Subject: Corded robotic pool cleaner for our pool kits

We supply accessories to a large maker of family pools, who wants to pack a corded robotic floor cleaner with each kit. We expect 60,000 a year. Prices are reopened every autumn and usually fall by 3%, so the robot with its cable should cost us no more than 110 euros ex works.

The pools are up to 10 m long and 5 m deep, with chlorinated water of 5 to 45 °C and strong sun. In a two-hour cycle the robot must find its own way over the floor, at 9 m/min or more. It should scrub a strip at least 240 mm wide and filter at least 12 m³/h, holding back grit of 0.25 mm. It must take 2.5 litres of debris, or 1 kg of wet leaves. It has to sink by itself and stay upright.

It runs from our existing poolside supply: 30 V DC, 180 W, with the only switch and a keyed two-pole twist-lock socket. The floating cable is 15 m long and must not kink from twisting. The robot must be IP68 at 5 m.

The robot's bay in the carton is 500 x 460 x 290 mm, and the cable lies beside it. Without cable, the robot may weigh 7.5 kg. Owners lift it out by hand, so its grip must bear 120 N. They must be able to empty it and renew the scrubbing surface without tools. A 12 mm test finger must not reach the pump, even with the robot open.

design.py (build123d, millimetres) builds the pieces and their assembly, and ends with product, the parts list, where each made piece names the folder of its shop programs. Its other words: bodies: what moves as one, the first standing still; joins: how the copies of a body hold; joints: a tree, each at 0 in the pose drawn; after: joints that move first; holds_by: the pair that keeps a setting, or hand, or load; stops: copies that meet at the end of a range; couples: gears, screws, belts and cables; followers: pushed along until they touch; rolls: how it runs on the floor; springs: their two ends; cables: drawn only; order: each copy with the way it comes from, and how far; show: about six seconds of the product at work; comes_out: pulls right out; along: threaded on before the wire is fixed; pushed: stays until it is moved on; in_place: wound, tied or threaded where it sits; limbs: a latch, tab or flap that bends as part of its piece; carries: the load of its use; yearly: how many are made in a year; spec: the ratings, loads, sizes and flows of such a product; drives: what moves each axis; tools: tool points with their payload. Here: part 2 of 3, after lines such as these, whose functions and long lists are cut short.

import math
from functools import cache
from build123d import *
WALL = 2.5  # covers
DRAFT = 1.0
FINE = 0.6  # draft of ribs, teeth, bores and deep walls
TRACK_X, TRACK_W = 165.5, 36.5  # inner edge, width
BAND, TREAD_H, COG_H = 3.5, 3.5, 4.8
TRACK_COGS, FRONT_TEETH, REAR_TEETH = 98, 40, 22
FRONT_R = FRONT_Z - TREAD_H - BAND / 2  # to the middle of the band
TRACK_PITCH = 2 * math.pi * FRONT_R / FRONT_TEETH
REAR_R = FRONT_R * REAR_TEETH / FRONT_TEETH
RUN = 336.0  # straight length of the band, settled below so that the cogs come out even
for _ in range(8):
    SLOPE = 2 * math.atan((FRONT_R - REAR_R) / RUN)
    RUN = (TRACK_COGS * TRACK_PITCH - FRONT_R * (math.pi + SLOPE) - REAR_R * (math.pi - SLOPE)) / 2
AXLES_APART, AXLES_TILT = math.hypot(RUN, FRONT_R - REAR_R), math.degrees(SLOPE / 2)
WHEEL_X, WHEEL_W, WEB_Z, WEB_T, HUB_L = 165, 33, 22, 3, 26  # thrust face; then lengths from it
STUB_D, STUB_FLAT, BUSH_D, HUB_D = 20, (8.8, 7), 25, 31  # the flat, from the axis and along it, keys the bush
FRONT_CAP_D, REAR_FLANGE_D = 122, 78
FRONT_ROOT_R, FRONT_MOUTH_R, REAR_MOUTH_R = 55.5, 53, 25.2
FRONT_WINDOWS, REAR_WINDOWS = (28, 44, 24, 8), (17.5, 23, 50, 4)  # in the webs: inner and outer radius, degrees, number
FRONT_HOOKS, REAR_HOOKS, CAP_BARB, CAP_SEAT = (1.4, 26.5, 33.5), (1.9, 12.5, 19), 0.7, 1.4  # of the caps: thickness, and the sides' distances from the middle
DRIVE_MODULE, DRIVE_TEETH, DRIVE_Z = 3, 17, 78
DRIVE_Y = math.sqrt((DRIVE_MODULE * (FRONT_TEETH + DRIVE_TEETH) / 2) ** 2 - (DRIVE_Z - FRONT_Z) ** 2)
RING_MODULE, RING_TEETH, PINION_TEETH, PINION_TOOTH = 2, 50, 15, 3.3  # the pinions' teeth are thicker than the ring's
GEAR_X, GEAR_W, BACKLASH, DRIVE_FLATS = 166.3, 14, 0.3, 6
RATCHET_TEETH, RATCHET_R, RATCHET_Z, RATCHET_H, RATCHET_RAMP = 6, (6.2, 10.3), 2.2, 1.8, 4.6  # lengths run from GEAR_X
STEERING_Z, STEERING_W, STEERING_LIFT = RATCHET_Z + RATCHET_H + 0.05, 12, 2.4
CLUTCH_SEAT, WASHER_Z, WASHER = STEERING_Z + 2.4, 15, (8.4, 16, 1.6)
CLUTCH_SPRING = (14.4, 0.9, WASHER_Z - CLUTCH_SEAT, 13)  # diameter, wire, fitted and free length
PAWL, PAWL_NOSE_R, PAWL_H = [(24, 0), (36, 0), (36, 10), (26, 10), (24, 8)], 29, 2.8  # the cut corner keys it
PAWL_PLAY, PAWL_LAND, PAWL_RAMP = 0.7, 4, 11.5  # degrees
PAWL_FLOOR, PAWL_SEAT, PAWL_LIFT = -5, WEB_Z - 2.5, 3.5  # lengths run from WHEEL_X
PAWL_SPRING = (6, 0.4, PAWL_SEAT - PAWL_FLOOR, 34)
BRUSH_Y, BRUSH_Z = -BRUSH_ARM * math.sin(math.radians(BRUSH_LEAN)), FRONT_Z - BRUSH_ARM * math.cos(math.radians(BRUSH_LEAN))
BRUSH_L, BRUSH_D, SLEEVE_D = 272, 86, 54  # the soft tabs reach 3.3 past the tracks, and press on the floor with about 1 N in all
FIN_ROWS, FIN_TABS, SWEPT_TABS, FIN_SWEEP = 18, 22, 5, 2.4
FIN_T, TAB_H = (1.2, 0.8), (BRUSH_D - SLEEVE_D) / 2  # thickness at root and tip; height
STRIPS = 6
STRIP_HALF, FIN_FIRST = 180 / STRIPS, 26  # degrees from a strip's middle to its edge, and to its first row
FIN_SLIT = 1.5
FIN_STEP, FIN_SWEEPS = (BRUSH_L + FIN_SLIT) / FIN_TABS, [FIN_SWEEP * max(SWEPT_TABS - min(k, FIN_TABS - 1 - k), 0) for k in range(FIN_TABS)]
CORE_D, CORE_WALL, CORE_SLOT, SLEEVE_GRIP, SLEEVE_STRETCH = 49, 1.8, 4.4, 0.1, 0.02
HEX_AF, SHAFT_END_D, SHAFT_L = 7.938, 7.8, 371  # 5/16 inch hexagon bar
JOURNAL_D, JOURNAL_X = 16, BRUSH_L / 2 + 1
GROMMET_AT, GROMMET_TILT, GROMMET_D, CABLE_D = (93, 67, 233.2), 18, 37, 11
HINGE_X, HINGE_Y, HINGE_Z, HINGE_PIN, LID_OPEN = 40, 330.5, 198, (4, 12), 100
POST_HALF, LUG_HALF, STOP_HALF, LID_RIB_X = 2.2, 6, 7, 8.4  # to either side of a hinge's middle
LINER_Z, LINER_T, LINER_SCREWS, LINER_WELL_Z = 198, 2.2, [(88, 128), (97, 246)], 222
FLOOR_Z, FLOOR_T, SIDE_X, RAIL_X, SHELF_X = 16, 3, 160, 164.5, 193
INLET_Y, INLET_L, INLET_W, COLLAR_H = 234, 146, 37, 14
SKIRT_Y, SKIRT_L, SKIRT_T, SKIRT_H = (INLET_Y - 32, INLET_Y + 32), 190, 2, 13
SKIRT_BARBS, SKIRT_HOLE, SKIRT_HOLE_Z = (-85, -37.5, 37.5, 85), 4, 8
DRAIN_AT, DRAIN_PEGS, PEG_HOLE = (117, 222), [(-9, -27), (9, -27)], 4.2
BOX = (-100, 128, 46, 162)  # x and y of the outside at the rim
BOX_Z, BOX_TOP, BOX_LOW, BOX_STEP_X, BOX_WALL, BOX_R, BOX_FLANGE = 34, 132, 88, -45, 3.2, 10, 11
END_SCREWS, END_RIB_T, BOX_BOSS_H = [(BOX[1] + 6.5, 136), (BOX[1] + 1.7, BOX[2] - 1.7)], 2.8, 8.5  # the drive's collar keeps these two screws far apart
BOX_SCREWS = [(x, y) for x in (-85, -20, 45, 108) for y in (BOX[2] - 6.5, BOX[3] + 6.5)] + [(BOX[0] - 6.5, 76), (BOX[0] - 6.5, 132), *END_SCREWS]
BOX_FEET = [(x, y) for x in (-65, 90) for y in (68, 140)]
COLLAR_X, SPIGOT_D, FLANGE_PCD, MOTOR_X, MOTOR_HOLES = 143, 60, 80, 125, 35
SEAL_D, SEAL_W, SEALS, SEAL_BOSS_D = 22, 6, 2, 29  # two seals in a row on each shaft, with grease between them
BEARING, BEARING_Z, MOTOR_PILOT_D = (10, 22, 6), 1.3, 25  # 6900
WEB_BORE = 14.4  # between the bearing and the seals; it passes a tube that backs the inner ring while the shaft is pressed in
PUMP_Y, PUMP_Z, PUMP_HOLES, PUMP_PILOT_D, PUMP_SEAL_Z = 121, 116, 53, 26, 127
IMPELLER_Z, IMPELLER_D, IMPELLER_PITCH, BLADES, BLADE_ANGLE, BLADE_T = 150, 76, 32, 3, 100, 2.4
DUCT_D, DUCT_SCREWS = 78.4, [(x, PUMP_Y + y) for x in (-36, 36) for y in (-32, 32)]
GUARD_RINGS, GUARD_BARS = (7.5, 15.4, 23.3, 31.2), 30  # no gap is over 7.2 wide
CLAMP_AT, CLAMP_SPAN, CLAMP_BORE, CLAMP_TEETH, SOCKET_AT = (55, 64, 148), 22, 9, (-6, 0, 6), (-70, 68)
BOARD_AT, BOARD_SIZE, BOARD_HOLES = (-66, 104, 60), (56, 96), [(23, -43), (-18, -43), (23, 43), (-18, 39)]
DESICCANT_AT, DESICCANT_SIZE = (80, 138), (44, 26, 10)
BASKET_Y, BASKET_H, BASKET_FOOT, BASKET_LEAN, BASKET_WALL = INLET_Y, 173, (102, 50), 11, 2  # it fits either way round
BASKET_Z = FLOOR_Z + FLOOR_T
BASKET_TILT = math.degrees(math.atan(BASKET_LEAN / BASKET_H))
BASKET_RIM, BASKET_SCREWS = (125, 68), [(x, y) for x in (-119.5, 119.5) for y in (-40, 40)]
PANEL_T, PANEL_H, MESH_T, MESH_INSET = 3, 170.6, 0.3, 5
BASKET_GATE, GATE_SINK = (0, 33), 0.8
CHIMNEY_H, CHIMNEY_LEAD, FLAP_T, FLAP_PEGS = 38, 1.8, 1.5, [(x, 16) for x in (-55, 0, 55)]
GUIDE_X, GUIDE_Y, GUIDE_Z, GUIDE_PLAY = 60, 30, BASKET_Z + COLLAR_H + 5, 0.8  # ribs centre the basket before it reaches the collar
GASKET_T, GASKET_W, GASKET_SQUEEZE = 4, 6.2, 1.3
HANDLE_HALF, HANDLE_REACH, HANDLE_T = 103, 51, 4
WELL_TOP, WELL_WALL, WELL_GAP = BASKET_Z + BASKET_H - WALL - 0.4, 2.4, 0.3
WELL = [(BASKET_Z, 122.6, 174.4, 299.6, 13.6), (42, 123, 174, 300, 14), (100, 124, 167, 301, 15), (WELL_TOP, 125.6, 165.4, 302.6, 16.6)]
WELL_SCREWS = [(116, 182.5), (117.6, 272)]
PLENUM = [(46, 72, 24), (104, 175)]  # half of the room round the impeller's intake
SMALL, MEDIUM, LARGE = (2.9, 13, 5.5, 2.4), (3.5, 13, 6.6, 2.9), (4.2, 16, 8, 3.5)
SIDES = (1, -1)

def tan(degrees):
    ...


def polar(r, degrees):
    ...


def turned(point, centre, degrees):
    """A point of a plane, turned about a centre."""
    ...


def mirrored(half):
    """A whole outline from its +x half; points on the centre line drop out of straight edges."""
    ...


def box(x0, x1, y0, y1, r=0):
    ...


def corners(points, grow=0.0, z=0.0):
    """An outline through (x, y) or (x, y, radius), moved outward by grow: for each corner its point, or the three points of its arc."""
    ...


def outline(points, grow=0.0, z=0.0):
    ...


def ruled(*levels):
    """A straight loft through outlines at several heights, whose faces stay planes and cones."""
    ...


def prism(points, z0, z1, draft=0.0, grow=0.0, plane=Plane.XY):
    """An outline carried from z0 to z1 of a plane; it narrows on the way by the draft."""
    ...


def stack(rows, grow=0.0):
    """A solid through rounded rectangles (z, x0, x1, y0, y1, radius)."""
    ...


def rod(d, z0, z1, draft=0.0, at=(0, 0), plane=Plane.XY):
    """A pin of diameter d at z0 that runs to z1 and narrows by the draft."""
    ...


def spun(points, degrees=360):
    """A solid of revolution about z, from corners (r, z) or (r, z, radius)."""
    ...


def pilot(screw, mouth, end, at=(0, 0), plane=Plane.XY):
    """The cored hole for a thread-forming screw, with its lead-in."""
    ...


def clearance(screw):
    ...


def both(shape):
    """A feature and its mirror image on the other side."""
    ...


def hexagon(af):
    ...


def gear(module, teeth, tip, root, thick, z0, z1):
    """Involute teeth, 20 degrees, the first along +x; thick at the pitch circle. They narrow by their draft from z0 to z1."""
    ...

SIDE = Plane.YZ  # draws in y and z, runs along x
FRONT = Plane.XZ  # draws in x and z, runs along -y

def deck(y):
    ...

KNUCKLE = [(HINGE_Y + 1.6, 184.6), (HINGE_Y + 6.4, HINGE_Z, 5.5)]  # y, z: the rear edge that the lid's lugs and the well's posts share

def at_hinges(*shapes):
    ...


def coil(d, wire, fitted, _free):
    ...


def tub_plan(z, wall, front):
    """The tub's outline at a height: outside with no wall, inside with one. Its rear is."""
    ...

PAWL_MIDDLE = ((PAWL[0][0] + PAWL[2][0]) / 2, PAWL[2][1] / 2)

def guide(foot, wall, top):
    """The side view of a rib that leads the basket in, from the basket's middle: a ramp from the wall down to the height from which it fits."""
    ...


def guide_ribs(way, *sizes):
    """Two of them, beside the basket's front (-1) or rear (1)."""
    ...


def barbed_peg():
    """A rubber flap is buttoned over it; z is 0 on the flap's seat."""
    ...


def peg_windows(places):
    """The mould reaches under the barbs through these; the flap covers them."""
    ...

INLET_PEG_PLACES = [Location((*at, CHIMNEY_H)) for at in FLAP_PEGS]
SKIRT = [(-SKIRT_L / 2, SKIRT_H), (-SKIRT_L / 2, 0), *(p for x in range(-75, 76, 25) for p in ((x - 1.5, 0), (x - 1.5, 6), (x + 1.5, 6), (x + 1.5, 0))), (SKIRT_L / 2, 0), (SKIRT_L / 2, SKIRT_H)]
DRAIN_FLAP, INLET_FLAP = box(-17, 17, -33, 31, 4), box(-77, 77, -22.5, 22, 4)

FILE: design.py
def make_skirt():
    with BuildPart() as skirt:
        with BuildSketch():
            Polygon(*SKIRT, align=None)
            with Locations(*((x, SKIRT_HOLE_Z) for x in SKIRT_BARBS)):
                Circle(SKIRT_HOLE / 2, mode=Mode.SUBTRACT)
        extrude(amount=SKIRT_T, dir=(0, 0, 1))
    return skirt.part


def flap(shape, pegs):
    with BuildPart() as sheet:
        with BuildSketch():
            add(Face(outline(shape)))
            with Locations(*pegs):
                Circle(PEG_HOLE / 2, mode=Mode.SUBTRACT)
        extrude(amount=FLAP_T)
    return sheet.part


def make_drain_flap():
    return flap(DRAIN_FLAP, DRAIN_PEGS)


def make_inlet_flap():
    return flap(INLET_FLAP, FLAP_PEGS)


# ---------------------------------------------------------------- tracks and wheels
def track_spot(s):
    """The place at a length s along the middle of the band, from the front wheel's nose; its x points outward."""
    half = TRACK_COGS * TRACK_PITCH / 2
    if s > half:
        other = track_spot(2 * half - s)
        return Location((other.position.X, -other.position.Y), -other.orientation.Z)
    nose = FRONT_R * (math.pi + SLOPE) / 2
    if s <= nose + RUN:
        angle = 180 + math.degrees(min(s, nose) / FRONT_R)
        return Location(Vector(polar(FRONT_R, angle)) + Vector(polar(max(s - nose, 0), angle + 90)), angle)
    angle = -math.degrees((half - s) / REAR_R)
    return Location(Vector(polar(REAR_R, angle)) + Vector(AXLES_APART, 0), angle)


TRACK_PARTING = 18


def track_loop(share, grow, z):
    """The middle line of the band, moved outward."""
    front = [Vector(*polar(share * FRONT_R + grow, a), z) for a in (90 - AXLES_TILT, 180, 270 + AXLES_TILT)]
    return [front, [Vector(*polar(share * REAR_R + grow, a), z) + Vector(share * AXLES_APART, 0) for a in (AXLES_TILT - 90, 0, 90 - AXLES_TILT)]]


def track_of(share):
    """A track whose length is this share of the way round its wheels."""
    def spot(pitches):
        place = track_spot(pitches * TRACK_PITCH)
        return Location(place.position * share, place.orientation)

    def draft(z):
        return abs(z - TRACK_PARTING) * tan(FINE)

    def block(levels, root, foot, flank):
        return ruled(*(corners([(root, -foot), (high, -foot + flank * abs(high - root)), (high, foot - flank * abs(high - root)), (root, foot)], -draft(z), z) for z, high in levels))
    top, tip = BAND / 2 + TREAD_H, -BAND / 2 - COG_H
    tread = block([(0.8, 1.6), (3.6, top), (TRACK_PARTING, top), (TRACK_W - 3.6, top), (TRACK_W - 0.8, 1.6)], 0, 5.8, 0.48)
    cog = block([(0.4, tip), (TRACK_PARTING, tip), (WHEEL_W - 1, tip)], -0.6, 3.1, 0.29)
    with BuildPart() as track:
        add(ruled(*(track_loop(share, BAND / 2 - draft(z), z) for z in (0, TRACK_PARTING, TRACK_W))))
        add(ruled(*(track_loop(share, draft(z) - BAND / 2, z) for z in (-1, TRACK_PARTING, TRACK_W + 1))), mode=Mode.SUBTRACT)
        add([spot(k + 0.5) * cog for k in range(TRACK_COGS)] + [spot(k) * tread for k in range(1, TRACK_COGS, 2)])
    return track.part


@cache
def make_track():
    return track_of(1)


def hub():
    return spun([(0, 0.5), (HUB_D / 2 - 0.3, 0.5), (HUB_D / 2, WEB_Z + 1), (HUB_D / 2, HUB_L), (0, HUB_L)])


def hub_bore():
    r = BUSH_D / 2 + 0.15
    return spun([(0, 0), (r - HUB_L * tan(FINE), 0), (r - 0.8 * tan(FINE), HUB_L - 0.8), (r + 0.5, HUB_L), (0, HUB_L)])


def cap_mouth(r, face):
    """A wheel's outer recess."""
    return spun([(0, WEB_Z + WEB_T), (r - 0.2, WEB_Z + WEB_T), (r + 0.05, face - 0.6), (r + 0.6, face), (r + 0.6, face + 1), (0, face + 1)])


def web_windows(inner, outer, degrees, count):
    """They drain the wheel and pass the cap's hooks, which catch on a 45 degree seat at the outer edge."""
    top = WEB_Z + WEB_T + 1
    window = spun([(inner, WEB_Z - 1), (outer + CAP_SEAT, WEB_Z - 1), (outer + CAP_SEAT, WEB_Z), (outer, WEB_Z + CAP_SEAT), (outer, top), (inner, top)], degrees)
    return [Location((0, 0), 45 - degrees / 2 + 360 * k / count) * window for k in range(count)]


def web_ramp(inner, outer, *rows):
    """A helical wedge between two radii. Rows: degrees, and how far it reaches into the web."""
    return Solid.make_loft([Wire.make_polygon([(*polar(r, a), WEB_Z + z) for r, z in ((inner, -1), (outer, -1), (outer, high), (inner, high))]) for a, high in rows], ruled=True)


def cap_hooks(r, root, thick, near, far):
    """Four hooks with a 30 degree lead and a 45 degree return; their sides lie along the mould's two slides."""
    catch = WEB_Z + CAP_SEAT - CAP_BARB
    ring = spun([(r - thick - 0.3, root + 0.5), (r - 0.1, root + 0.5), (r - 0.1, WEB_Z + CAP_SEAT + 0.1), (r + CAP_BARB, catch), (r + CAP_BARB, catch - 0.4), (r - 0.3, catch - 2.2), (r - thick, catch - 2.2)])
    return [hook for way in SIDES for hook in (ring & prism(box(-60, 60, way * near, way * far), root + 1, 0, FINE)).solids()]


@cache
def make_front_wheel():
    pitch = RING_MODULE * RING_TEETH / 2
    with BuildPart() as wheel:
        add(gear(DRIVE_MODULE, FRONT_TEETH, FRONT_R - BAND / 2, FRONT_ROOT_R, 4.2, WHEEL_W, 0.5))  # these teeth pull the track, and the drive pinion turns them
        add(gear(RING_MODULE, RING_TEETH, pitch + 2.5, pitch - 1.25, PINION_TOOTH + BACKLASH, 0, WEB_Z), mode=Mode.SUBTRACT)  # ring gear
        add(cap_mouth(FRONT_MOUTH_R, WHEEL_W), mode=Mode.SUBTRACT)
        add(hub())
        add(hub_bore(), mode=Mode.SUBTRACT)
        add(web_windows(*FRONT_WINDOWS), mode=Mode.SUBTRACT)  # on the right side the stop pawl drops into them
        inner, _, degrees, count = FRONT_WINDOWS
        with PolarLocations(0, count, degrees / 2):  # one edge of each is bevelled to the pawl's ramp
            add(web_ramp(inner + 0.5, PAWL[1][0] + 1, (-0.5, 5 * PAWL_H / PAWL_RAMP), (5, -0.5 * PAWL_H / PAWL_RAMP)), mode=Mode.SUBTRACT)
    return wheel.part


REAR_FACE, REAR_TEETH_W = 40.5, 27


@cache
def make_rear_wheel():
    tip, root = REAR_R - BAND / 2, REAR_R - BAND / 2 - COG_H - 0.6
    teeth = [turned(p, (0, 0), 360 * k / REAR_TEETH) for k in range(REAR_TEETH) for p in ((root - 0.1, -2.4), (tip, -1.5), (tip, 1.5), (root - 0.1, 2.4))]
    with BuildPart() as wheel:
        add(prism(teeth, WHEEL_W + 4.4, 0.5, FINE, 0.15) & rod(80, 0, REAR_TEETH_W))
        add(spun([(0, REAR_TEETH_W), (root, REAR_TEETH_W), (root + 0.2, REAR_FACE - 3), (REAR_FLANGE_D / 2, REAR_FACE - 3), (REAR_FLANGE_D / 2, REAR_FACE - 0.6, 1.5), (30, REAR_FACE), (0, REAR_FACE)]))
        add(rod(2 * REAR_MOUTH_R + 0.6, 0, WEB_Z, FINE), mode=Mode.SUBTRACT)
        add(cap_mouth(REAR_MOUTH_R, REAR_FACE), mode=Mode.SUBTRACT)
        add(hub())
        add(hub_bore(), mode=Mode.SUBTRACT)
        add(web_windows(*REAR_WINDOWS), mode=Mode.SUBTRACT)
    return wheel.part


def pry_notch():
    return prism(box(FRONT_CAP_D / 2 - 6, FRONT_CAP_D, -4, 4), WHEEL_W - 1, WHEEL_W + 1.2)


FRONT_CAP_EDGE = WHEEL_W + (FRONT_CAP_D / 2 - FRONT_MOUTH_R - 0.6) * tan(DRAFT)  # its underside rises from the wheel's mouth, for the mould's slides


def make_front_cap():
    r, face, hooks = FRONT_CAP_D / 2, WHEEL_W, FRONT_WINDOWS[1] - 2
    with BuildPart() as cap:
        with BuildSketch(Plane.XZ):
            add(Face(outline([(0, face + 3.8), (1.5, face + 3.8), (2.5, face + 4.2), (28, face + 4.2, 1100), (r, face + 2.8, 1.8), (r, FRONT_CAP_EDGE),
                              (hooks, FRONT_CAP_EDGE - (r - hooks) * tan(DRAFT)), (hooks - 4, face + 1.5), (26, face + 1.9), (0, face + 1.9)])))
        revolve(axis=Axis.Z)
        add(cap_hooks(FRONT_WINDOWS[1], face, *FRONT_HOOKS))
        add(pry_notch(), mode=Mode.SUBTRACT)
    return cap.part


def make_rear_cap():
    r, face = REAR_MOUTH_R, REAR_FACE
    with BuildPart() as cap:
        with BuildSketch(Plane.XZ):
            add(Face(outline([(0, face + 0.5), (r + 0.35, face + 0.5, 0.4), (r + 0.35, face - 0.15), (r - 0.1, face - 0.65), (r - 0.4, face - 2), (0, face - 2)])))
        revolve(axis=Axis.Z)
        add(cap_hooks(REAR_WINDOWS[1], face - 2, *REAR_HOOKS))
    return cap.part


def make_wheel_bush():
    r, stub, end, taper = BUSH_D / 2, STUB_D / 2 + 0.05, HUB_L + 0.3, HUB_L * tan(FINE)
    with BuildPart() as bush:
        with BuildSketch(Plane.XZ):
            Polygon((stub + taper + 0.5, 0.3), (r - taper - 0.5, 0.3), (r - taper, 1), (r, end), (HUB_D / 2 + 0.5, end), (HUB_D / 2 + 0.5, end + 2.7), (clearance(LARGE) / 2, end + 2.7),
                    (clearance(LARGE) / 2, end), (stub, end), (stub + taper, 1), align=None)
        revolve(axis=Axis.Z)
        add(prism(box(STUB_FLAT[0] + 0.05, stub + 1, -5.2, 5.2), end + 0.5, end - STUB_FLAT[1] + 0.5, FINE))
    return bush.part


# ---------------------------------------------------------------- brush and gears
def brush_tab():
    """One tab, standing along +x on a strip's outer face."""
    foot, tip = FIN_T[0] / 2, FIN_T[1] / 2
    return prism([(-0.6, -foot), (TAB_H, -tip), (TAB_H, tip), (-0.6, foot)], 0, FIN_STEP - FIN_SLIT)


def tab_bend(off):
    """How far the floor bends aside a tab that stands so many degrees from straight down."""
    room = (BRUSH_Z - polar(SLEEVE_D / 2, off)[0] - FIN_T[1] / 2) / TAB_H
    return math.copysign(max(math.degrees(math.acos(min(room, 1))) - abs(off), 0), off)


TAB_PLACES = [(FIN_FIRST - 360 * row / FIN_ROWS - FIN_SWEEPS[k], k * FIN_STEP - BRUSH_L / 2) for row in range(FIN_ROWS // STRIPS) for k in range(FIN_TABS)]  # degrees from a strip's middle, z
SEAM_GAP, LIP_L, LIP_T, LIP_BARB = 0.1, 5, CORE_SLOT / 2 + 0.2, 0.8  # the stretched strip presses its lips onto the slots' edges
SLEEVE_LIP = [(1, SEAM_GAP), (-LIP_L, SEAM_GAP), (-LIP_L, 1.5), (-CORE_WALL - 1, CORE_SLOT / 2 + LIP_BARB), (-CORE_WALL - 0.3, CORE_SLOT / 2 + LIP_BARB),
              (-CORE_WALL - 0.2, LIP_T), (1, LIP_T)]  # from the core's face, and from the seam


def sleeve_strip(bend):
    """45 Shore A, moulded flat. The barbed lips along its edges button into two slots of the core, so that it is changed in place, without tools."""
    apex = Vector(SEAM_GAP / polar(1, STRIP_HALF)[1], 0)
    with BuildPart() as strip:
        with BuildSketch():
            Circle(SLEEVE_D / 2)
            Circle(CORE_D / 2 - SLEEVE_GRIP, mode=Mode.SUBTRACT)
            Polygon(apex, *(apex + Vector(polar(SLEEVE_D, way * STRIP_HALF)) for way in SIDES[::-1]), align=None, mode=Mode.INTERSECT)
            add([Face(outline([turned((CORE_D / 2 + x, way * y), (0, 0), -way * STRIP_HALF) for x, y in SLEEVE_LIP][::way])) for way in SIDES])
        extrude(amount=BRUSH_L / 2, both=True)
        tab = brush_tab()
        add([Location((*polar(SLEEVE_D / 2, angle), z), angle + bend(angle)) * tab for angle, z in TAB_PLACES])
    return strip.part


def make_sleeve_strip():
    return sleeve_strip(lambda angle: 0)


def make_lowest_strip():
    """The same moulding, with its tabs as the floor bends them."""
    return sleeve_strip(lambda angle: tab_bend(LOWEST_STRIP + angle + 90))


def make_brush_core():
    """An extruded star with a head for each strip. Its chambers are open at both ends, so that it floods at once."""
    r = CORE_D / 2
    with BuildPart() as core:
        with BuildSketch():
            Circle(r)
            Circle(r - CORE_WALL, mode=Mode.SUBTRACT)
            with PolarLocations(0, STRIPS, STRIP_HALF):
                Rectangle(CORE_D, CORE_SLOT, align=(Align.MIN, Align.CENTER), mode=Mode.SUBTRACT)
            with PolarLocations(0, STRIPS):
                Rectangle(r - 1, CORE_WALL, align=(Align.MIN, Align.CENTER))
            RegularPolygon(HEX_AF / 2 + 0.1 + CORE_WALL, 6, major_radius=False)
            RegularPolygon(HEX_AF / 2 + 0.1, 6, major_radius=False, mode=Mode.SUBTRACT)
        extrude(amount=BRUSH_L / 2, both=True)
    return core.part


CLIP_X, CLIP_D, CLIP_T = GEAR_X + WASHER_Z + WASHER[2], 6, 0.7
SHAFT_ROUND_X, SHAFT_LEAD = GEAR_X + 2, 30  # at the right end the hexagon runs out in a cone, which leads it through core and hub


def make_brush_shaft():
    end, r = SHAFT_L / 2, SHAFT_END_D / 2
    groove = [(CLIP_X, 5), (CLIP_X, CLIP_D / 2), (CLIP_X + CLIP_T + 0.05, CLIP_D / 2), (CLIP_X + CLIP_T + 0.05, r), (end - 0.6, r), (end, r - 0.6)]
    with BuildPart() as shaft:
        with BuildSketch(Plane.XY.offset(-end)):
            RegularPolygon(HEX_AF / 2, 6, major_radius=False)
        extrude(amount=SHAFT_L)
        with BuildSketch(Plane.XZ):
            Polygon((0, end), (0, -end), *((x, -z) for z, x in groove[:0:-1]), (r, -CLIP_X), (r, -SHAFT_ROUND_X), (5, (5 - r) / tan(SHAFT_LEAD) - SHAFT_ROUND_X), *((x, z) for z, x in groove), align=None)
        revolve(axis=Axis.Z, mode=Mode.INTERSECT)
    return shaft.part


def pinion_teeth(z0, z1):
    pitch = RING_MODULE * PINION_TEETH / 2
    return gear(RING_MODULE, PINION_TEETH, pitch + 2, pitch - 2.3, PINION_TOOTH, z0, z1)


def journal():
    """It runs in the brush's bush; z is 0 at its shoulder."""
    r, end = JOURNAL_D / 2 - 0.07, JOURNAL_X - GEAR_X
    return spun([(0, 0), (r, 0), (r + end * tan(FINE), end + 0.6), (r - 0.9, end), (0, end)])


def hex_bore(z0, z1):
    return prism(hexagon(HEX_AF + 0.1), z0, z1, -FINE)


def hex_lead(z):
    """The round bore that ends at z in a cone, which leads the shaft into the hexagon."""
    end = JOURNAL_X - GEAR_X
    return spun([(0, end - 1), (4.8 + (z - end) * tan(FINE), end - 1), (4.8, z), (3.9, z + 1.5), (0, z + 1.5)])


PINION_HUB = CLIP_X - GEAR_X - 0.2


def make_brush_pinion():
    with BuildPart() as pinion:
        add([pinion_teeth(0, GEAR_W), journal()])
        add(spun([(6.8, 3), (9.2, 3), (9.4, GEAR_W + 1), (6.6, GEAR_W + 1)]), mode=Mode.SUBTRACT)
        add(rod(13.2, GEAR_W - 1, PINION_HUB, DRAFT))
        add([hex_bore(0, PINION_HUB + 1), hex_lead(0)], mode=Mode.SUBTRACT)
    return pinion.part


def ratchet(root, way):
    """Face teeth that stand on z = root and point up (1) or down (-1). Their square flanks drive; their ramps lift the pinion."""
    side = [(0, -0.5), (0, RATCHET_H), (0.8, RATCHET_H), (RATCHET_RAMP, 0), (RATCHET_RAMP, -0.5)]
    tooth = prism([(way * (y + 0.05), root + way * z) for y, z in side], *RATCHET_R, plane=SIDE)
    return [Location((0, 0), 360 * k / RATCHET_TEETH) * tooth for k in range(RATCHET_TEETH)]


CLUTCH_R, CLUTCH_HEX_Z = 11.8, -13


def make_clutch_hub():
    """Keyed on the brush's shaft, it drives the steering pinion forward only."""
    with BuildPart() as clutch:
        add([rod(2 * CLUTCH_R, 0, RATCHET_Z), journal()])
        add(ratchet(RATCHET_Z, 1))
        add([hex_bore(CLUTCH_HEX_Z, RATCHET_Z + 1), hex_lead(CLUTCH_HEX_Z)], mode=Mode.SUBTRACT)
    return clutch.part


def make_steering_pinion():
    """It turns and slides on the shaft's round end; a spring in its pocket holds it against the clutch hub."""
    top, hub_top, bore = STEERING_Z + STEERING_W, WASHER_Z - STEERING_LIFT, SHAFT_END_D / 2 + 0.1
    with BuildPart() as pinion:
        add(pinion_teeth(STEERING_Z, top))
        add(ratchet(STEERING_Z, -1))
        add(spun([(6, CLUTCH_SEAT), (9.2, CLUTCH_SEAT), (9.4, top + 1), (0, top + 1), (0, hub_top), (5.9, hub_top)]), mode=Mode.SUBTRACT)
        add(spun([(0, STEERING_Z), (bore + 0.5, STEERING_Z), (bore, STEERING_Z + 0.5), (bore + 0.08, hub_top), (0, hub_top)]), mode=Mode.SUBTRACT)
    return pinion.part


def make_clutch_spring():
    return coil(*CLUTCH_SPRING)


def make_stop_pawl():
    """The right wheel's spokes ride over its ramp going forward, and meet its square face going back. Its shoulder rides on the web."""
    tail = PAWL_FLOOR + PAWL_LIFT
    with BuildPart() as pawl:
        add(prism(PAWL, WEB_Z, tail, FINE, 0.2))
        add(web_ramp(PAWL_NOSE_R, PAWL[1][0], (0, PAWL_H), (PAWL_LAND, PAWL_H), (PAWL_LAND + PAWL_RAMP, 0)))
        add(rod(PAWL_SPRING[0] + 0.4, PAWL_SEAT, tail - 1, -FINE, PAWL_MIDDLE), mode=Mode.SUBTRACT)
    return pawl.part


def make_pawl_spring():
    return coil(*PAWL_SPRING)


def flatted(d, flats, depth):
    """A bore with flats at these distances from its axis, which has these sizes at its floor and opens toward z = 0."""
    return rod(d, depth, -1, -FINE).cut(*(prism(box(x, math.copysign(d, x), -d, d), depth, -2, FINE) for x in flats))


def make_drive_pinion():
    pitch = DRIVE_MODULE * DRIVE_TEETH / 2
    with BuildPart() as pinion:
        add(gear(DRIVE_MODULE, DRIVE_TEETH, pitch + 2.8, pitch - 3.2, 5.4, 0, GEAR_W))
        hollow = spun([(8, 2.8), (19, 2.8), (19.2, GEAR_W + 1), (7.8, GEAR_W + 1)])
        add(hollow.cut(*(Location((0, 0), 60 * k + 30) * prism(box(6, 22, -0.9, 0.9), 2, GEAR_W - 2, FINE) for k in range(6))), mode=Mode.SUBTRACT)
        add(rod(15.6, GEAR_W - 1, GEAR_W + 2.6, DRAFT))
        add(flatted(10.02, [s * (DRIVE_FLATS / 2 + 0.01) for s in SIDES], GEAR_W), mode=Mode.SUBTRACT)
        add(rod(3.4, GEAR_W - 1, GEAR_W + 3), mode=Mode.SUBTRACT)
    return pinion.part


# ---------------------------------------------------------------- motor unit
DRIVE = (DRIVE_Y, DRIVE_Z)
FLANGE_SCREWS = [polar(FLANGE_PCD / 2, 45 + 90 * k) for k in range(4)]
MOTOR_SCREWS = [(x * MOTOR_HOLES / 2, y * MOTOR_HOLES / 2) for x in SIDES for y in SIDES]
PUMP_SCREWS = [(x * PUMP_HOLES / 2, y * PUMP_HOLES / 2) for x in SIDES for y in SIDES]
CLAMP_SCREWS = [(0, y * CLAMP_SPAN / 2) for y in SIDES]
BOARD_POSTS = [(BOARD_AT[0] - x, BOARD_AT[1] + y) for x, y in BOARD_HOLES]
SEAL_FLOOR_R = SEAL_D / 2 - SEALS * SEAL_W * tan(FINE)  # the seats narrow by their draft, and squeeze the seals' rubber cases
COLLAR = Plane((COLLAR_X, *DRIVE), (0, 1, 0), (1, 0, 0))


def box_body(depth=0.0, foot=BOX_Z):
    """The motor box: tall over the motors, low over the board."""
    grow = (BOX_Z - foot) * tan(DRAFT) - depth
    tall = prism(box(BOX_STEP_X - 1.7, *BOX[1:], BOX_R), foot, BOX_TOP - depth, DRAFT, grow)
    return tall.fuse(prism(box(BOX[0], 0, *BOX[2:], BOX_R), foot, BOX_LOW - depth, DRAFT, grow))


def collar_bore():
    r = SPIGOT_D / 2
    return COLLAR * spun([(0, -24), (r + 0.1, -24), (r + 0.3, -3.4), (r + 2, -3.4), (r + 2, -0.5), (r + 2.3, 0), (0, 0)])

@cache
def make_motor_box():
    under = BOX_TOP - BOX_WALL
    with BuildPart() as case:
        add(box_body())
        add(prism(box(*BOX, BOX_R), BOX_Z, BOX_Z + 4, DRAFT, BOX_FLANGE))
        for x, high in ((-60, BOX_LOW), (0, BOX_TOP), (24, BOX_TOP), (66, BOX_TOP), (88, BOX_TOP)):  # ribs against the water's pressure
            add(stack([(BOX_Z + 3, x - 1.4, x + 1.4, BOX[2] - 8, BOX[3] + 8, 0), (high - 12, x - 0.55, x + 0.55, BOX[2] - 0.5, BOX[3] + 0.5, 0)]))
        add(rod(SPIGOT_D + 7.6, 0, -22, -FINE, plane=COLLAR))
        for x, y in FLANGE_SCREWS:
            add(COLLAR * (Location((0, 0), math.degrees(math.atan2(y, x))) * prism(box(SPIGOT_D / 2 + 3, FLANGE_PCD / 2, -1, 1), 0, -18, -FINE)))
            add(rod(7, 0, -18, -FINE, (x, y), COLLAR))
            add(pilot(MEDIUM, 0, -15.5, (x, y), COLLAR), mode=Mode.SUBTRACT)
        add([box_body(BOX_WALL, BOX_Z - 1), collar_bore()], mode=Mode.SUBTRACT)
        add([prism(box(x - 1.1, x + 1.1, BOX[2] + 3, BOX[3] - 3), under + 1, under - 11, DRAFT) for x in (55, 90)])
        # Pump: seal housing, centring ring and four bosses
        mouth, ring = PUMP_SEAL_Z + SEALS * SEAL_W + 1, PUMP_PILOT_D / 2 + 0.03
        add(rod(SEAL_BOSS_D - 1, BOX_TOP - 1, mouth, DRAFT, (0, PUMP_Y)))
        add(rod(31, under + 1, PUMP_Z, DRAFT, (0, PUMP_Y)))
        add(Pos(0, PUMP_Y) * spun([(0, PUMP_Z - 1), (ring + 0.5, PUMP_Z - 1), (ring + 0.5, PUMP_Z), (ring + 0.03, PUMP_Z + 0.6), (ring, PUMP_Z + 4.2), (ring - 1, PUMP_SEAL_Z - 2.5), (4.8, PUMP_SEAL_Z - 2.5),
                                   (4.8, PUMP_SEAL_Z), (SEAL_FLOOR_R, PUMP_SEAL_Z), (SEAL_D / 2, mouth - 0.8), (SEAL_D / 2 + 0.4, mouth), (0, mouth)]), mode=Mode.SUBTRACT)
        for x, y in PUMP_SCREWS:
            add(rod(7.8, under + 1, PUMP_Z, DRAFT, (x, PUMP_Y + y)))
            add(pilot(MEDIUM, PUMP_Z, under, (x, PUMP_Y + y)), mode=Mode.SUBTRACT)
        for at in DUCT_SCREWS:
            add(rod(8, BOX_TOP - 1, IMPELLER_Z, DRAFT, at))
            add(pilot(MEDIUM, IMPELLER_Z, BOX_TOP + 0.5, at), mode=Mode.SUBTRACT)
        x, y, z = CLAMP_AT  # cradle of the cable clamp
        add([prism(box(x + dx - 1.2, x + dx + 1.2, y - 9, y + 9), BOX_TOP - 1, z, DRAFT) for dx in CLAMP_TEETH])
        add([prism(box(x + CLAMP_TEETH[0], x + CLAMP_TEETH[-1], y + way * 6.6, y + way * 9), BOX_TOP - 1, z, DRAFT) for way in SIDES])
        add(rod(CLAMP_BORE, x - 9, x + 9, 0, (y, z), SIDE), mode=Mode.SUBTRACT)
        for _, dy in CLAMP_SCREWS:
            add(rod(8, BOX_TOP - 1, z, DRAFT, (x, y + dy)))
            add(pilot(MEDIUM, z, BOX_TOP + 0.5, (x, y + dy)), mode=Mode.SUBTRACT)
        for at in BOARD_POSTS:
            add(rod(6.6, BOX_LOW - 2, BOARD_AT[2], FINE, at))
            add(pilot(SMALL, BOARD_AT[2], BOARD_AT[2] + 22, at), mode=Mode.SUBTRACT)
        add(rod(20.3, BOX_LOW - 5, BOX_LOW + 1, 0, SOCKET_AT), mode=Mode.SUBTRACT)
        add([rod(clearance(MEDIUM) + 0.3, BOX_Z - 1, BOX_Z + 5, 0, at) for at in BOX_SCREWS], mode=Mode.SUBTRACT)
    return case.part


CORD, GROOVE_DEPTH, GROOVE_OUT = 3, 2.4, 0.8  # O-ring of the box; its line lies outside the wall's foot


@cache
def make_box_cover():
    low, rim = BOX_Z - 4, box(*BOX, BOX_R)
    with BuildPart() as cover:
        add(prism(rim, BOX_Z, low, DRAFT, BOX_FLANGE))
        add(prism(rim, BOX_Z + 1, BOX_Z - GROOVE_DEPTH, 2, GROOVE_OUT + 2.1).cut(prism(rim, BOX_Z + 2, low, -2, GROOVE_OUT - 2.15)), mode=Mode.SUBTRACT)
        add(prism(rim, BOX_Z - 1, BOX_Z + 3, 6, -BOX_WALL - 0.15).cut(prism(rim, low, BOX_Z + 4, 0, -BOX_WALL - 2.3)))  # lip that centres it
        add([prism(box(x - 1.1, x + 1.1, BOX[2] - 5, BOX[3] + 5), low + 1, low - 7, DRAFT) for x in (-85, -52, -20, 12, 45, 76, 108)])
        add([prism(box(BOX[0] - 5, BOX[1] + 5, y - 1.1, y + 1.1), low + 1, low - 6, DRAFT) for y in (84, 124)])
        end_rib = [(x + way * END_RIB_T / 2, y) for way in SIDES for x, y in END_SCREWS[::way]]
        add(prism(end_rib, low + 1, low - BOX_BOSS_H, DRAFT))  # from boss to boss, it keeps the O-ring squeezed under the collar
        for at in BOX_SCREWS:
            add(rod(7.6, low + 1, low - BOX_BOSS_H, DRAFT, at))
            add(pilot(MEDIUM, BOX_Z, low - 6.5, at), mode=Mode.SUBTRACT)
        for at in BOX_FEET:
            add(rod(7.8, low + 1, FLOOR_Z + FLOOR_T, DRAFT, at))
            add(pilot(MEDIUM, FLOOR_Z + FLOOR_T, low + 1, at), mode=Mode.SUBTRACT)
        (x, y), (long, wide, high) = DESICCANT_AT, DESICCANT_SIZE  # pocket for the desiccant, away from the motors
        pocket = box(x - long / 2, x + long / 2, y - wide / 2, y + wide / 2, 3)
        add(prism(pocket, BOX_Z - 1, BOX_Z + 8, DRAFT, 1.8))
        add(prism(pocket, BOX_Z, BOX_Z + 9, -DRAFT, -0.1), mode=Mode.SUBTRACT)
    return cover.part


BEARING_ROOM = BEARING_Z + BEARING[2] + 0.8  # from the flange's face: the dry side of the web
SEAL_Z = BEARING_ROOM + 1.5  # and the floor of the seals' seat


def make_drive_flange():
    """Carries the gear motor, the bearing that takes the pinion's load, and the seals; it plugs the end of the box. z is 0 on the collar."""
    r, boss, face, mouth = SPIGOT_D / 2, SEAL_BOSS_D / 2, MOTOR_X - COLLAR_X, SEAL_Z + SEALS * SEAL_W + 0.8
    seat, shoulder, centring = BEARING[1] / 2 - 0.02, BEARING_Z + BEARING[2], MOTOR_PILOT_D / 2 + 0.03
    with BuildPart() as flange:
        with BuildSketch():
            Circle(r + 4.5)
            with PolarLocations(FLANGE_PCD / 2 - 4, 4, 45):
                SlotOverall(17, 9)
            with Locations(*FLANGE_SCREWS):
                Circle(clearance(MEDIUM) / 2, mode=Mode.SUBTRACT)
        extrude(amount=3)
        add(spun([(r - 2.6, 1), (r, 1), (r, -3.4), (r - 0.1, -8), (r - 0.7, -9), (r - 2.4, -9)]))
        add(spun([(0, face + 0.3), (centring + 2.2, face + 0.3), (centring + 2.4, 0), (boss + 0.15, 2), (boss - 0.05, mouth - 1), (boss - 0.7, mouth), (0, mouth)]))
        add(spun([(0, face), (centring + 0.7, face), (centring + 0.03, face + 0.9), (centring, face + 3.5), (seat + 0.5, BEARING_Z - 1), (seat, BEARING_Z), (seat, shoulder), (seat - 1.5, shoulder),
                  (seat - 1.5, BEARING_ROOM), (WEB_BORE / 2, BEARING_ROOM), (WEB_BORE / 2, SEAL_Z), (SEAL_FLOOR_R, SEAL_Z), (SEAL_D / 2, mouth - 0.8), (SEAL_D / 2 + 0.4, mouth), (0, mouth)]), mode=Mode.SUBTRACT)
        with PolarLocations(0, 4, 45):  # ribs brace the motor's posts
            add(prism(box(centring + 1, 22.6, -0.9, 0.9), 1, face + 0.5, FINE))
        for at in MOTOR_SCREWS:
            add(rod(6.4, 1, face, DRAFT, at))
            add(pilot(SMALL, face, 0, at), mode=Mode.SUBTRACT)
    return flange.part


HUB_H = 20
BLADE_TOP = 17.5


def blade_z(degrees):
    return BLADE_TOP - IMPELLER_PITCH * degrees / 360


def under_blades():
    """What lies under the middle of the blades: the mould parts there, and the hub's draft turns over."""
    def ramp(rows):
        return Solid.make_loft([Wire.make_polygon([(*polar(r, a), z) for r, z in ((5.6, -5), (90, -5), (90, top), (5.6, top))]) for a, top in rows])
    turn = ramp([(BLADE_ANGLE * k / 6, blade_z(BLADE_ANGLE * k / 6)) for k in range(7)]), ramp([(BLADE_ANGLE, blade_z(BLADE_ANGLE)), (360 / BLADES, blade_z(0))])
    return turn[0].fuse(*[Location((0, 0), 360 * k / BLADES) * part for k in range(BLADES) for part in turn][1:])


def make_impeller():
    """Turning anticlockwise from above, it drives the water upward."""
    def section(a):
        z = blade_z(a)
        return Wire.make_polygon([(*polar(r, a), z + way * t / 2) for r, t, way in ((5, BLADE_T + 0.6, -1), (IMPELLER_D / 2, BLADE_T - 0.6, -1), (IMPELLER_D / 2, BLADE_T - 0.6, 1), (5, BLADE_T + 0.6, 1))])
    blade = Solid.make_loft([section(BLADE_ANGLE * k / 6) for k in range(7)])
    with BuildPart() as impeller:
        add(spun([(0, 0), (6.4, 0), (6.4 - HUB_H * tan(FINE), HUB_H, 1), (0, HUB_H)]))
        add(rod(12.9, 0, HUB_H, -FINE) & under_blades())
        with PolarLocations(0, BLADES):
            add(blade)
        add(flatted(6.02, [2.51], HUB_H - 3), mode=Mode.SUBTRACT)
        add(rod(3.4, 0, HUB_H + 1), mode=Mode.SUBTRACT)
    return impeller.part


DUCT_H, PLENUM_FLOOR = LINER_Z - IMPELLER_Z, BOX_TOP + WELL_GAP + WELL_WALL


def make_impeller_duct():
    r = DUCT_D / 2
    with BuildPart() as duct:
        with BuildSketch():
            for x, y in DUCT_SCREWS:
                with Locations(Location((x * 0.93, (y - PUMP_Y) * 0.93), math.degrees(math.atan2(y - PUMP_Y, x)))):
                    SlotOverall(16, 9)
            with Locations(*((x, y - PUMP_Y) for x, y in DUCT_SCREWS)):
                Circle(clearance(MEDIUM) / 2, mode=Mode.SUBTRACT)
        extrude(amount=WALL)
        add(spun([(0, 0), (r + 4.5, 0), (r + 4.5, WALL), (r + 2.7, WALL + 1.5), (r + 2.1, DUCT_H), (0, DUCT_H)]))
        add(spun([(0, -1), (r + 2.4, -1), (r + 2.4, 0), (r + 0.35, 2.4), (r - 0.15, DUCT_H), (0, DUCT_H)]), mode=Mode.SUBTRACT)
        with PolarLocations(0, 3):  # vanes take the swirl out of the jet and keep fingers off
            add(prism(box(-r - 1, r + 1, -0.8, 0.8), DUCT_H - 0.5, DUCT_H - 14, FINE))
        add([spun([(ring - 0.8, DUCT_H - 0.5), (ring + 0.8, DUCT_H - 0.5), (ring + 0.65, DUCT_H - 10), (ring - 0.65, DUCT_H - 10)]) for ring in GUARD_RINGS])
        with PolarLocations(r + 3.4, GUARD_BARS):  # bars guard the intake
            add(prism(box(-0.95, 0.95, -1, 1), 0.5, PLENUM_FLOOR + 0.5 - IMPELLER_Z, FINE))
    return duct.part


def make_cable_clamp():
    """Three teeth, over the three ribs of its cradle, bite 1 deep into the cable's jacket."""
    bore, half = CABLE_D + 0.4, CLAMP_TEETH[-1] + 1
    with BuildPart() as clamp:
        with BuildSketch():
            SlotOverall(CLAMP_SPAN + 9, 2 * half, rotation=90)
        extrude(amount=3)
        add(rod(bore + 4, -half, half, plane=SIDE) & prism(box(-half + 0.1, half - 0.1, -9, 9), 0, 9, DRAFT))
        add(rod(bore, -half - 1, half + 1, plane=SIDE), mode=Mode.SUBTRACT)
        add([rod(bore + 1, x - 0.8, x + 0.8, plane=SIDE) & prism(box(-9, 9, -9, 9), 0, 9) for x in CLAMP_TEETH])
        add(rod(CLAMP_BORE, -half - 1, half + 1, plane=SIDE), mode=Mode.SUBTRACT)
        with Locations(*CLAMP_SCREWS):
            Cylinder(clearance(MEDIUM) / 2, 10, mode=Mode.SUBTRACT)
    return clamp.part


BOARD_T, BOARD_HOLE, BOARD_R = 1.6, 3.2, 2


def make_control_board():
    with BuildPart() as board:
        with BuildSketch():
            RectangleRounded(*BOARD_SIZE, BOARD_R)
            with Locations(*BOARD_HOLES):
                Circle(BOARD_HOLE / 2, mode=Mode.SUBTRACT)
        extrude(amount=BOARD_T)
    return board.part


# ---------------------------------------------------------------- filter well
def well_body(depth=0.0):
    return stack([(z, -half, half, front, rear, r) for z, half, front, rear, r in WELL], -depth)


def plenum_body(depth=0.0):
    return prism(mirrored(PLENUM), LINER_Z, BOX_TOP + WELL_GAP + depth, DRAFT, -depth)


def under_well_rim():
    """The rim stands just under the lid's liner in front, and under the basket's flange behind."""
    return prism([(0, 0), (400, 0), (400, WELL_TOP), (165, WELL_TOP), (164, LINER_Z - 0.4), (0, LINER_Z - 0.4)], -200, 200, plane=SIDE)


def tub_rear():
    """Low down, the tub's rear wall closes the well, whose own wall stands on it."""
    def inside(z):
        return max(corner[0].Y for corner in tub_plan(z, FLOOR_T, 0)) - WELL_GAP
    top = deck(297) - 2 + WELL_GAP
    return prism([(inside(0), 0), (400, 0), (400, deck(400) - 2 + WELL_GAP), (inside(top), top)], -200, 200, plane=SIDE)


def intake_hole():
    """It passes over the impeller and the duct's posts; the motor box covers it."""
    return prism(box(-40.5, 40.5, PUMP_Y - 38.6, PUMP_Y + 38.6, 4.5), BOX_TOP, PLENUM_FLOOR + 0.5, -3.5)


LID_STOP = [(314.8, 201.6), (320.6, 202.8), (318.4, 207.6), (315, 207.6)]  # y, z: the open lid's lower edge bears under it


def hinge_posts():
    """Each is a plate with the hinge's eye and the lid's stop; its foot hooks behind the tub's wall."""
    neck = (328, 185.5)  # it passes over the side panels' upper edge
    head = [(303, WELL_TOP), (303, neck[1]), (HINGE_Y + 1.9, neck[1]), KNUCKLE[1], (HINGE_Y + 0.8, HINGE_Z + 5.6, 5), (318.4, HINGE_Z + 5.6), LID_STOP[0]]
    leg = prism([(300.3, 85), (305.5, 85), (306, 94), (327.4, 178), neck, (328, WELL_TOP), (301.4, WELL_TOP), (300, 95)], -5, 5, plane=SIDE)
    leg = leg & prism(box(-POST_HALF, POST_HALF, 290, 340), WELL_TOP, 80, FINE)
    return at_hinges(leg.fuse(prism(head, -POST_HALF, POST_HALF, plane=SIDE), prism(LID_STOP, -STOP_HALF, STOP_HALF, plane=SIDE)))


@cache
def make_filter_well():
    """Encloses the basket and the pump's intake, so that the pump draws through the inlet and not through the covers' seams. It carries the lid."""
    with BuildPart() as well:
        add([well_body(), plenum_body(), prism(mirrored([(104, 301), (62, 313, 30)]), WELL_TOP, WELL_TOP - WELL_WALL, DRAFT)])
        add([well_body(WELL_WALL), plenum_body(WELL_WALL), intake_hole(), tub_rear()], mode=Mode.SUBTRACT)
        add(under_well_rim(), mode=Mode.INTERSECT)
        add(hinge_posts())
        add(guide_ribs(-1, 58.4, (61, 64)))
        for y in (BASKET_Y - GUIDE_Y, BASKET_Y + GUIDE_Y):
            add(both(prism(guide(BASKET_FOOT[0], 121.2, (122, 75)), -y - 5, -y + 5, plane=FRONT) & prism(box(90, 130, y - 1.2, y + 1.2), BASKET_Z, 80, FINE)))
        add(at_hinges(rod(HINGE_PIN[0], -LUG_HALF, LUG_HALF, 0, (HINGE_Y, HINGE_Z), SIDE)), mode=Mode.SUBTRACT)
        for at in mirrored(WELL_SCREWS):
            add(rod(7.6, BASKET_Z, BASKET_Z + 14, DRAFT, at))
            add(pilot(MEDIUM, BASKET_Z, BASKET_Z + 12, at), mode=Mode.SUBTRACT)
    return well.part


# ---------------------------------------------------------------- filter basket
def basket_ring(z, depth=0.0):
    """The basket's outline at a height, a depth inside its outer face."""
    x, y = (v + BASKET_LEAN * z / BASKET_H - depth for v in BASKET_FOOT)
    return z, -x, x, -y, y, max(5 - depth, 1)


def basket_body(depth, z0, z1):
    """The tapered box, a depth inside its outer face; its corners open out toward the top."""
    return prism(box(*basket_ring(0)[1:]), z0, z1, -BASKET_TILT, BASKET_LEAN * z0 / BASKET_H - depth)


def basket_windows():
    """Windows of the long walls, then of the short ones."""
    return [prism(mirrored([(half - 12, z, 4) for z in (12, BASKET_H - 14)]), way * (other - 4), way * (other + 50), plane=plane)
            for (half, other), plane in ((BASKET_FOOT, FRONT), (BASKET_FOOT[::-1], SIDE)) for way in SIDES]


CHIMNEY = box(-INLET_L / 2 - 3, INLET_L / 2 + 3, -INLET_W / 2 - 3, INLET_W / 2 + 3, 6)
RIM = box(-BASKET_RIM[0], BASKET_RIM[0], -BASKET_RIM[1], BASKET_RIM[1], 16)
PIVOT_D, PIVOT_X, PIVOT_ARCH_D = 4, 119, 6.4


def pivot_room():
    return rod(PIVOT_D + 0.4, -PIVOT_X - 0.4, PIVOT_X + 0.4, 0, (0, BASKET_H), SIDE)


def pivot_saddles():
    return both(rod(PIVOT_D + 4.4, 111.5, PIVOT_X + 2.4, 0, (0, BASKET_H), SIDE))


def panel_stops():
    """The rim's lugs, beside the upper ends of the four panels."""
    lugs, (_, _, x, _, y, _) = [], basket_ring(BASKET_H - 7)
    for angle, end, wall in ((0, BASKET_FOOT[0], y), (90, BASKET_FOOT[1], x)):
        end -= BASKET_WALL + PANEL_T
        lug = prism(box(end, end + 1.8, wall - BASKET_WALL - PANEL_T - 1.2, wall - BASKET_WALL - 0.3), 1, -7, DRAFT)
        lugs += [Location((0, 0), angle + turn) * one for turn in (0, 180) for one in both(lug)]
    return lugs


@cache
def make_basket():
    with BuildPart() as basket:
        add(basket_body(0, 0, BASKET_H))
        add(prism(RIM, BASKET_H - WALL, BASKET_H))
        add([s & prism(RIM, 0, BASKET_H) for s in pivot_saddles()])
        add(basket_body(BASKET_WALL, BASKET_WALL, BASKET_H + 1), mode=Mode.SUBTRACT)
        add(pivot_room(), mode=Mode.SUBTRACT)
        add(basket_windows(), mode=Mode.SUBTRACT)
        step = box(*basket_ring(7, BASKET_WALL + PANEL_T + 0.6)[1:5], 8)  # a rib holds the panels' feet against the walls, a block in each corner sideways
        add(prism(step, 1, 7, 2).cut(prism(step, 0, 8, -2, -1.8)))
        x, y = (v - BASKET_WALL - PANEL_T for v in BASKET_FOOT)
        block = prism([(x, y), (x + 4, y), (x + 4, y + 4, 3.5), (x, y + 4)], 1, 7, DRAFT)
        add(both(block) + both(block.mirror(Plane.XZ)))
        add(rod(13, 1, BASKET_WALL + GATE_SINK, 40, BASKET_GATE))  # a dimple keeps the gate's scar off the chassis
        add(rod(10, -1, GATE_SINK, 40, BASKET_GATE), mode=Mode.SUBTRACT)
        add(prism(CHIMNEY, 1, CHIMNEY_H, DRAFT, BASKET_WALL))
        add(prism(CHIMNEY, -1, CHIMNEY_H - BASKET_WALL, DRAFT), mode=Mode.SUBTRACT)
        add(prism(CHIMNEY, 0, CHIMNEY_LEAD + 0.2, 45, CHIMNEY_LEAD), mode=Mode.SUBTRACT)
        add(prism(box(-71, 71, -18, 8, 3), CHIMNEY_H - 3, CHIMNEY_H + 1), mode=Mode.SUBTRACT)
        add([at * barbed_peg() for at in INLET_PEG_PLACES])
        add(peg_windows(INLET_PEG_PLACES), mode=Mode.SUBTRACT)
        for at in BASKET_SCREWS:
            add(rod(6.2, BASKET_H - 1, BASKET_H - 13.5, DRAFT, at))
            add(pilot(SMALL, BASKET_H, BASKET_H - 11.8, at), mode=Mode.SUBTRACT)
    return basket.part


RIM_T, RIM_LIP_T, RIM_LIP = 2.2, 1.9, box(*basket_ring(BASKET_H - 9, BASKET_WALL + PANEL_T + 0.2)[1:5], 10)


def pivot_slot():
    return (Pos(0, 0, -BASKET_H) * pivot_room()).fuse(prism(box(-110, 110, -PIVOT_D / 2 - 0.2, PIVOT_D / 2 + 0.2), 0, -10, -DRAFT))


@cache
def make_basket_rim():
    """Holds the panels in and the handle on; z is 0 on the basket's flange."""
    lip, down = RIM_LIP, Pos(0, 0, -BASKET_H)
    with BuildPart() as rim:
        add(prism(RIM, 0, RIM_T))
        add(ruled(corners(lip, 0, -9), corners(lip, 0.2, 0), corners(lip, 0.1, LINER_Z - GASKET_T + GASKET_SQUEEZE - BASKET_Z - BASKET_H)))
        arches = both(rod(PIVOT_ARCH_D, HANDLE_HALF, PIVOT_X, 0, (0, BASKET_H), SIDE))  # they bear the pivots from the lip to the saddles, and stay under the lip's top
        add([down * s & prism(RIM, 0, 9) for s in pivot_saddles() + arches])
        add(panel_stops())
        add(prism(lip, -10, 10, -FINE, -RIM_LIP_T), mode=Mode.SUBTRACT)
        add(pivot_slot(), mode=Mode.SUBTRACT)
        add([prism(box(-10, 10, way * (HANDLE_REACH - 6), way * (HANDLE_REACH + 3.4)), -HANDLE_T / 2, -HANDLE_T / 2 - 2) for way in SIDES])  # the folded handle lies on these
        with Locations(*BASKET_SCREWS):
            Cylinder(clearance(SMALL) / 2, 10, mode=Mode.SUBTRACT)
    return rim.part


def make_basket_handle():
    x, y = HANDLE_HALF, HANDLE_REACH
    shape = mirrored([(x - 9, y - 14, 8), (x - 9, -5, 3), (x, -5, 3), (x, y, 16)])
    with BuildPart() as handle:
        add(prism(shape, -HANDLE_T / 2, HANDLE_T / 2))
        chamfer(handle.edges().filter_by(Plane.XY), 0.8)
        add(both(rod(PIVOT_D - 0.1, x - 3, PIVOT_X, plane=SIDE)))
    return handle.part


def panel_outline(wall, inset=0.0):
    """A filter panel as it lies on the long (0) or the short (1) wall, its foot on y = 0."""
    half = BASKET_FOOT[wall] - BASKET_WALL - PANEL_T - 0.3 - inset
    return box(-half, half, inset, PANEL_H - inset)


def panel_windows(wall):
    columns, room = (4, 2)[wall], prism(panel_outline(wall, 9), MESH_T, PANEL_T + 1)
    bars = [prism(box(x - 1.5, x + 1.5, 0, PANEL_H), 0, 5) for x in (44 * (k - (columns - 2) / 2) for k in range(columns - 1))]
    return room.cut(*bars, *(prism(box(-120, 120, y - 1.5, y + 1.5), 0, 5) for y in (PANEL_H / 3, PANEL_H * 2 / 3))).solids()


def mesh(wall):
    with BuildPart() as cloth:
        with BuildSketch():
            add(Face(outline(panel_outline(wall, MESH_INSET))))
        extrude(amount=MESH_T)
    return cloth.part


def filter_panel(wall):
    with BuildPart() as panel:
        with BuildSketch():
            add(Face(outline(panel_outline(wall))))
            if wall:  # the handle's pivot passes here
                with Locations((0, PANEL_H)):
                    Rectangle(6, 5.4, mode=Mode.SUBTRACT)
        extrude(amount=PANEL_T)
        add([mesh(wall), *panel_windows(wall)], mode=Mode.SUBTRACT)
    return panel.part


def make_long_panel():
    return filter_panel(0)


def make_short_panel():
    return filter_panel(1)


def make_long_mesh():
    return mesh(0)


def make_short_mesh():
    return mesh(1)


# ---------------------------------------------------------------- bought units, drawn to their outside sizes
DRIVE_SHAFT_L = GEAR_X + GEAR_W - MOTOR_X
PUMP_SHAFT_L = IMPELLER_Z + HUB_H - 3 - PUMP_Z


def make_drive_motor():
    """Square flange, gearhead, can and brush cap; z is 0 on the flange's face."""
    with BuildPart() as motor:
        with BuildSketch():
            RectangleRounded(44, 44, 4)
            with Locations(*MOTOR_SCREWS):
                Circle(clearance(SMALL) / 2, mode=Mode.SUBTRACT)
        extrude(amount=-3)
        add(spun([(0, 3), (MOTOR_PILOT_D / 2 - 0.4, 3), (MOTOR_PILOT_D / 2, 2.6), (MOTOR_PILOT_D / 2, -1), (20, -1), (20, -33), (21, -33), (21, -82), (20.4, -82), (20.4, -88, 2), (7, -88), (7, -91), (0, -91)]))
        add(rod(10.06, 4, -25), mode=Mode.SUBTRACT)
    return motor.part


def make_drive_motor_shaft():
    """Ground to k5 under the bearing and to f7 from there to its tip, so that the inner ring slides over the seals' tracks."""
    with BuildPart() as shaft:
        add(spun([(0, -24.9), (5, -24.9), (5, DRIVE_SHAFT_L - 0.6), (4.4, DRIVE_SHAFT_L), (1.5, DRIVE_SHAFT_L), (1.5, DRIVE_SHAFT_L - 10), (0, DRIVE_SHAFT_L - 10)]))
        add(both(prism(box(DRIVE_FLATS / 2, 6, -6, 6), DRIVE_SHAFT_L - GEAR_W - 0.2, DRIVE_SHAFT_L + 1)), mode=Mode.SUBTRACT)
    return shaft.part


def make_pump_motor():
    """Flange with four ears, 63 mm can, and the end cap with its two brush holders."""
    with BuildPart() as motor:
        with BuildSketch():
            Circle(34)
            with PolarLocations(PUMP_HOLES / math.sqrt(2) - 4, 4, 45):
                SlotOverall(17, 9)
            with Locations(*PUMP_SCREWS):
                Circle(clearance(MEDIUM) / 2, mode=Mode.SUBTRACT)
        extrude(amount=-4)
        add(spun([(0, 4), (PUMP_PILOT_D / 2 - 0.6, 4), (PUMP_PILOT_D / 2, 3.4), (PUMP_PILOT_D / 2, -1), (31.5, -1), (31.5, -72, 2), (12, -72), (12, -78, 1), (0, -78)]))
        add(both(prism(box(11, 30, -4.5, 4.5), -71, -77)))
        add(rod(8.06, 5, -70), mode=Mode.SUBTRACT)
    return motor.part


def make_pump_motor_shaft():
    step, end = IMPELLER_Z - PUMP_Z, PUMP_SHAFT_L
    with BuildPart() as shaft:
        add(spun([(0, -69.9), (4, -69.9), (4, step - 1), (3.6, step), (3, step), (3, end - 0.4), (2.6, end), (1.5, end), (1.5, end - 10), (0, end - 10)]))
        add(prism(box(2.5, 5, -5, 5), step, end + 1), mode=Mode.SUBTRACT)
    return shaft.part


def shaft_seal(d):
    """A pressure seal: its short main lip, with the stainless spring, faces the water at +z, and a second lip behind it keeps the grease in."""
    r, h, w = d / 2, (SEAL_D - d) / 2, SEAL_W
    ring = [(0.93, 0), (1, 0.1), (1, 0.9), (0.93, 1), (0.76, 1), (0.72, 0.95), (0.72, 0.28)]
    lip = [(0.3, 0.28), (0.25, 0.42), (0.3, 0.56), (0.3, 0.76), (0.36, 0.8), (0.36, 0.88), (0.3, 0.95), (0.23, 0.95), (0, 0.72), (0.15, 0.36), (0.14, 0.22), (0, 0.05), (0.03, 0), (0.16, 0.08), (0.22, 0)]
    with BuildPart() as seal:
        with BuildSketch(Plane.XZ):
            Polygon(*[(r + a * h, b * w) for a, b in ring], *[(r + a * w, b * w) for a, b in lip], align=None)
            with Locations((r + 0.34 * w, 0.66 * w)):
                Circle(0.07 * w)
        revolve(axis=Axis.Z)
    return seal.part


def make_pump_seal():
    return shaft_seal(8)


def make_drive_seal():
    return shaft_seal(10)


def bearing_ring(bore, d):
    with BuildPart() as ring:
        with BuildSketch():
            Circle(d / 2)
            Circle(bore / 2, mode=Mode.SUBTRACT)
        extrude(amount=BEARING[2])
        chamfer(ring.edges().filter_by(GeomType.CIRCLE), 0.3)
    return ring.part


def make_bearing_inner():
    return bearing_ring(BEARING[0], 13.8)


def make_bearing_outer():
    return bearing_ring(13.9, BEARING[1])


def make_clutch_washer():
    with BuildPart() as washer:
        with BuildSketch():
            Circle(WASHER[1] / 2)
            Circle(WASHER[0] / 2, mode=Mode.SUBTRACT)
        extrude(amount=WASHER[2])
    return washer.part


def make_box_o_ring():
    with BuildPart() as ring:
        path = outline(box(*BOX, BOX_R), GROOVE_OUT)
        with BuildSketch(Plane(path @ 0, z_dir=path % 0)):
            Circle(CORD / 2)
        sweep(path=path)
    return ring.part


def make_flange_o_ring():
    with BuildPart() as ring:
        Torus(SPIGOT_D / 2 + 1, 1.25)
    return ring.part


def make_brush_bush():
    r = JOURNAL_D / 2
    with BuildPart() as bush:
        add(spun([(r, 1), (12, 1), (12, 0), (r + 1, 0), (r + 1, -10.2), (r + 0.6, -11), (r, -11)]))
    return bush.part


def make_shaft_clip():
    with BuildPart() as clip:
        with BuildSketch():
            Circle(6)
            Circle(CLIP_D / 2, mode=Mode.SUBTRACT)
            Polygon((0, -2.6), (7, -2.6), (7, 2.6), (0, 2.6), align=None, mode=Mode.SUBTRACT)
        extrude(amount=CLIP_T)
    return clip.part


SOCKET_GROOVE = 1.55


def make_cable_socket():
    """Bulkhead half of the two-pole connector, M20 x 1.5; z is 0 on the box."""
    with BuildPart() as socket:
        add(spun([(0, -11), (9.3, -11), (10, -10.3), (10, SOCKET_GROOVE), (13, SOCKET_GROOVE), (13, 0), (14.2, 0), (14.2, 4), (11, 4), (11, 16), (8, 16), (8, 6), (0, 6)]))
        with Locations((-3.5, 0, -13), (3.5, 0, -13)):  # solder cups
            Cylinder(1.5, 4)
    return socket.part


def make_socket_seal():
    with BuildPart() as seal:
        Torus(11.5, 1)
    return seal.part


def make_socket_nut():
    with BuildPart() as nut:
        with BuildSketch():
            RegularPolygon(12, 6, major_radius=False)
            Circle(10, mode=Mode.SUBTRACT)
        extrude(amount=-5)
    return nut.part
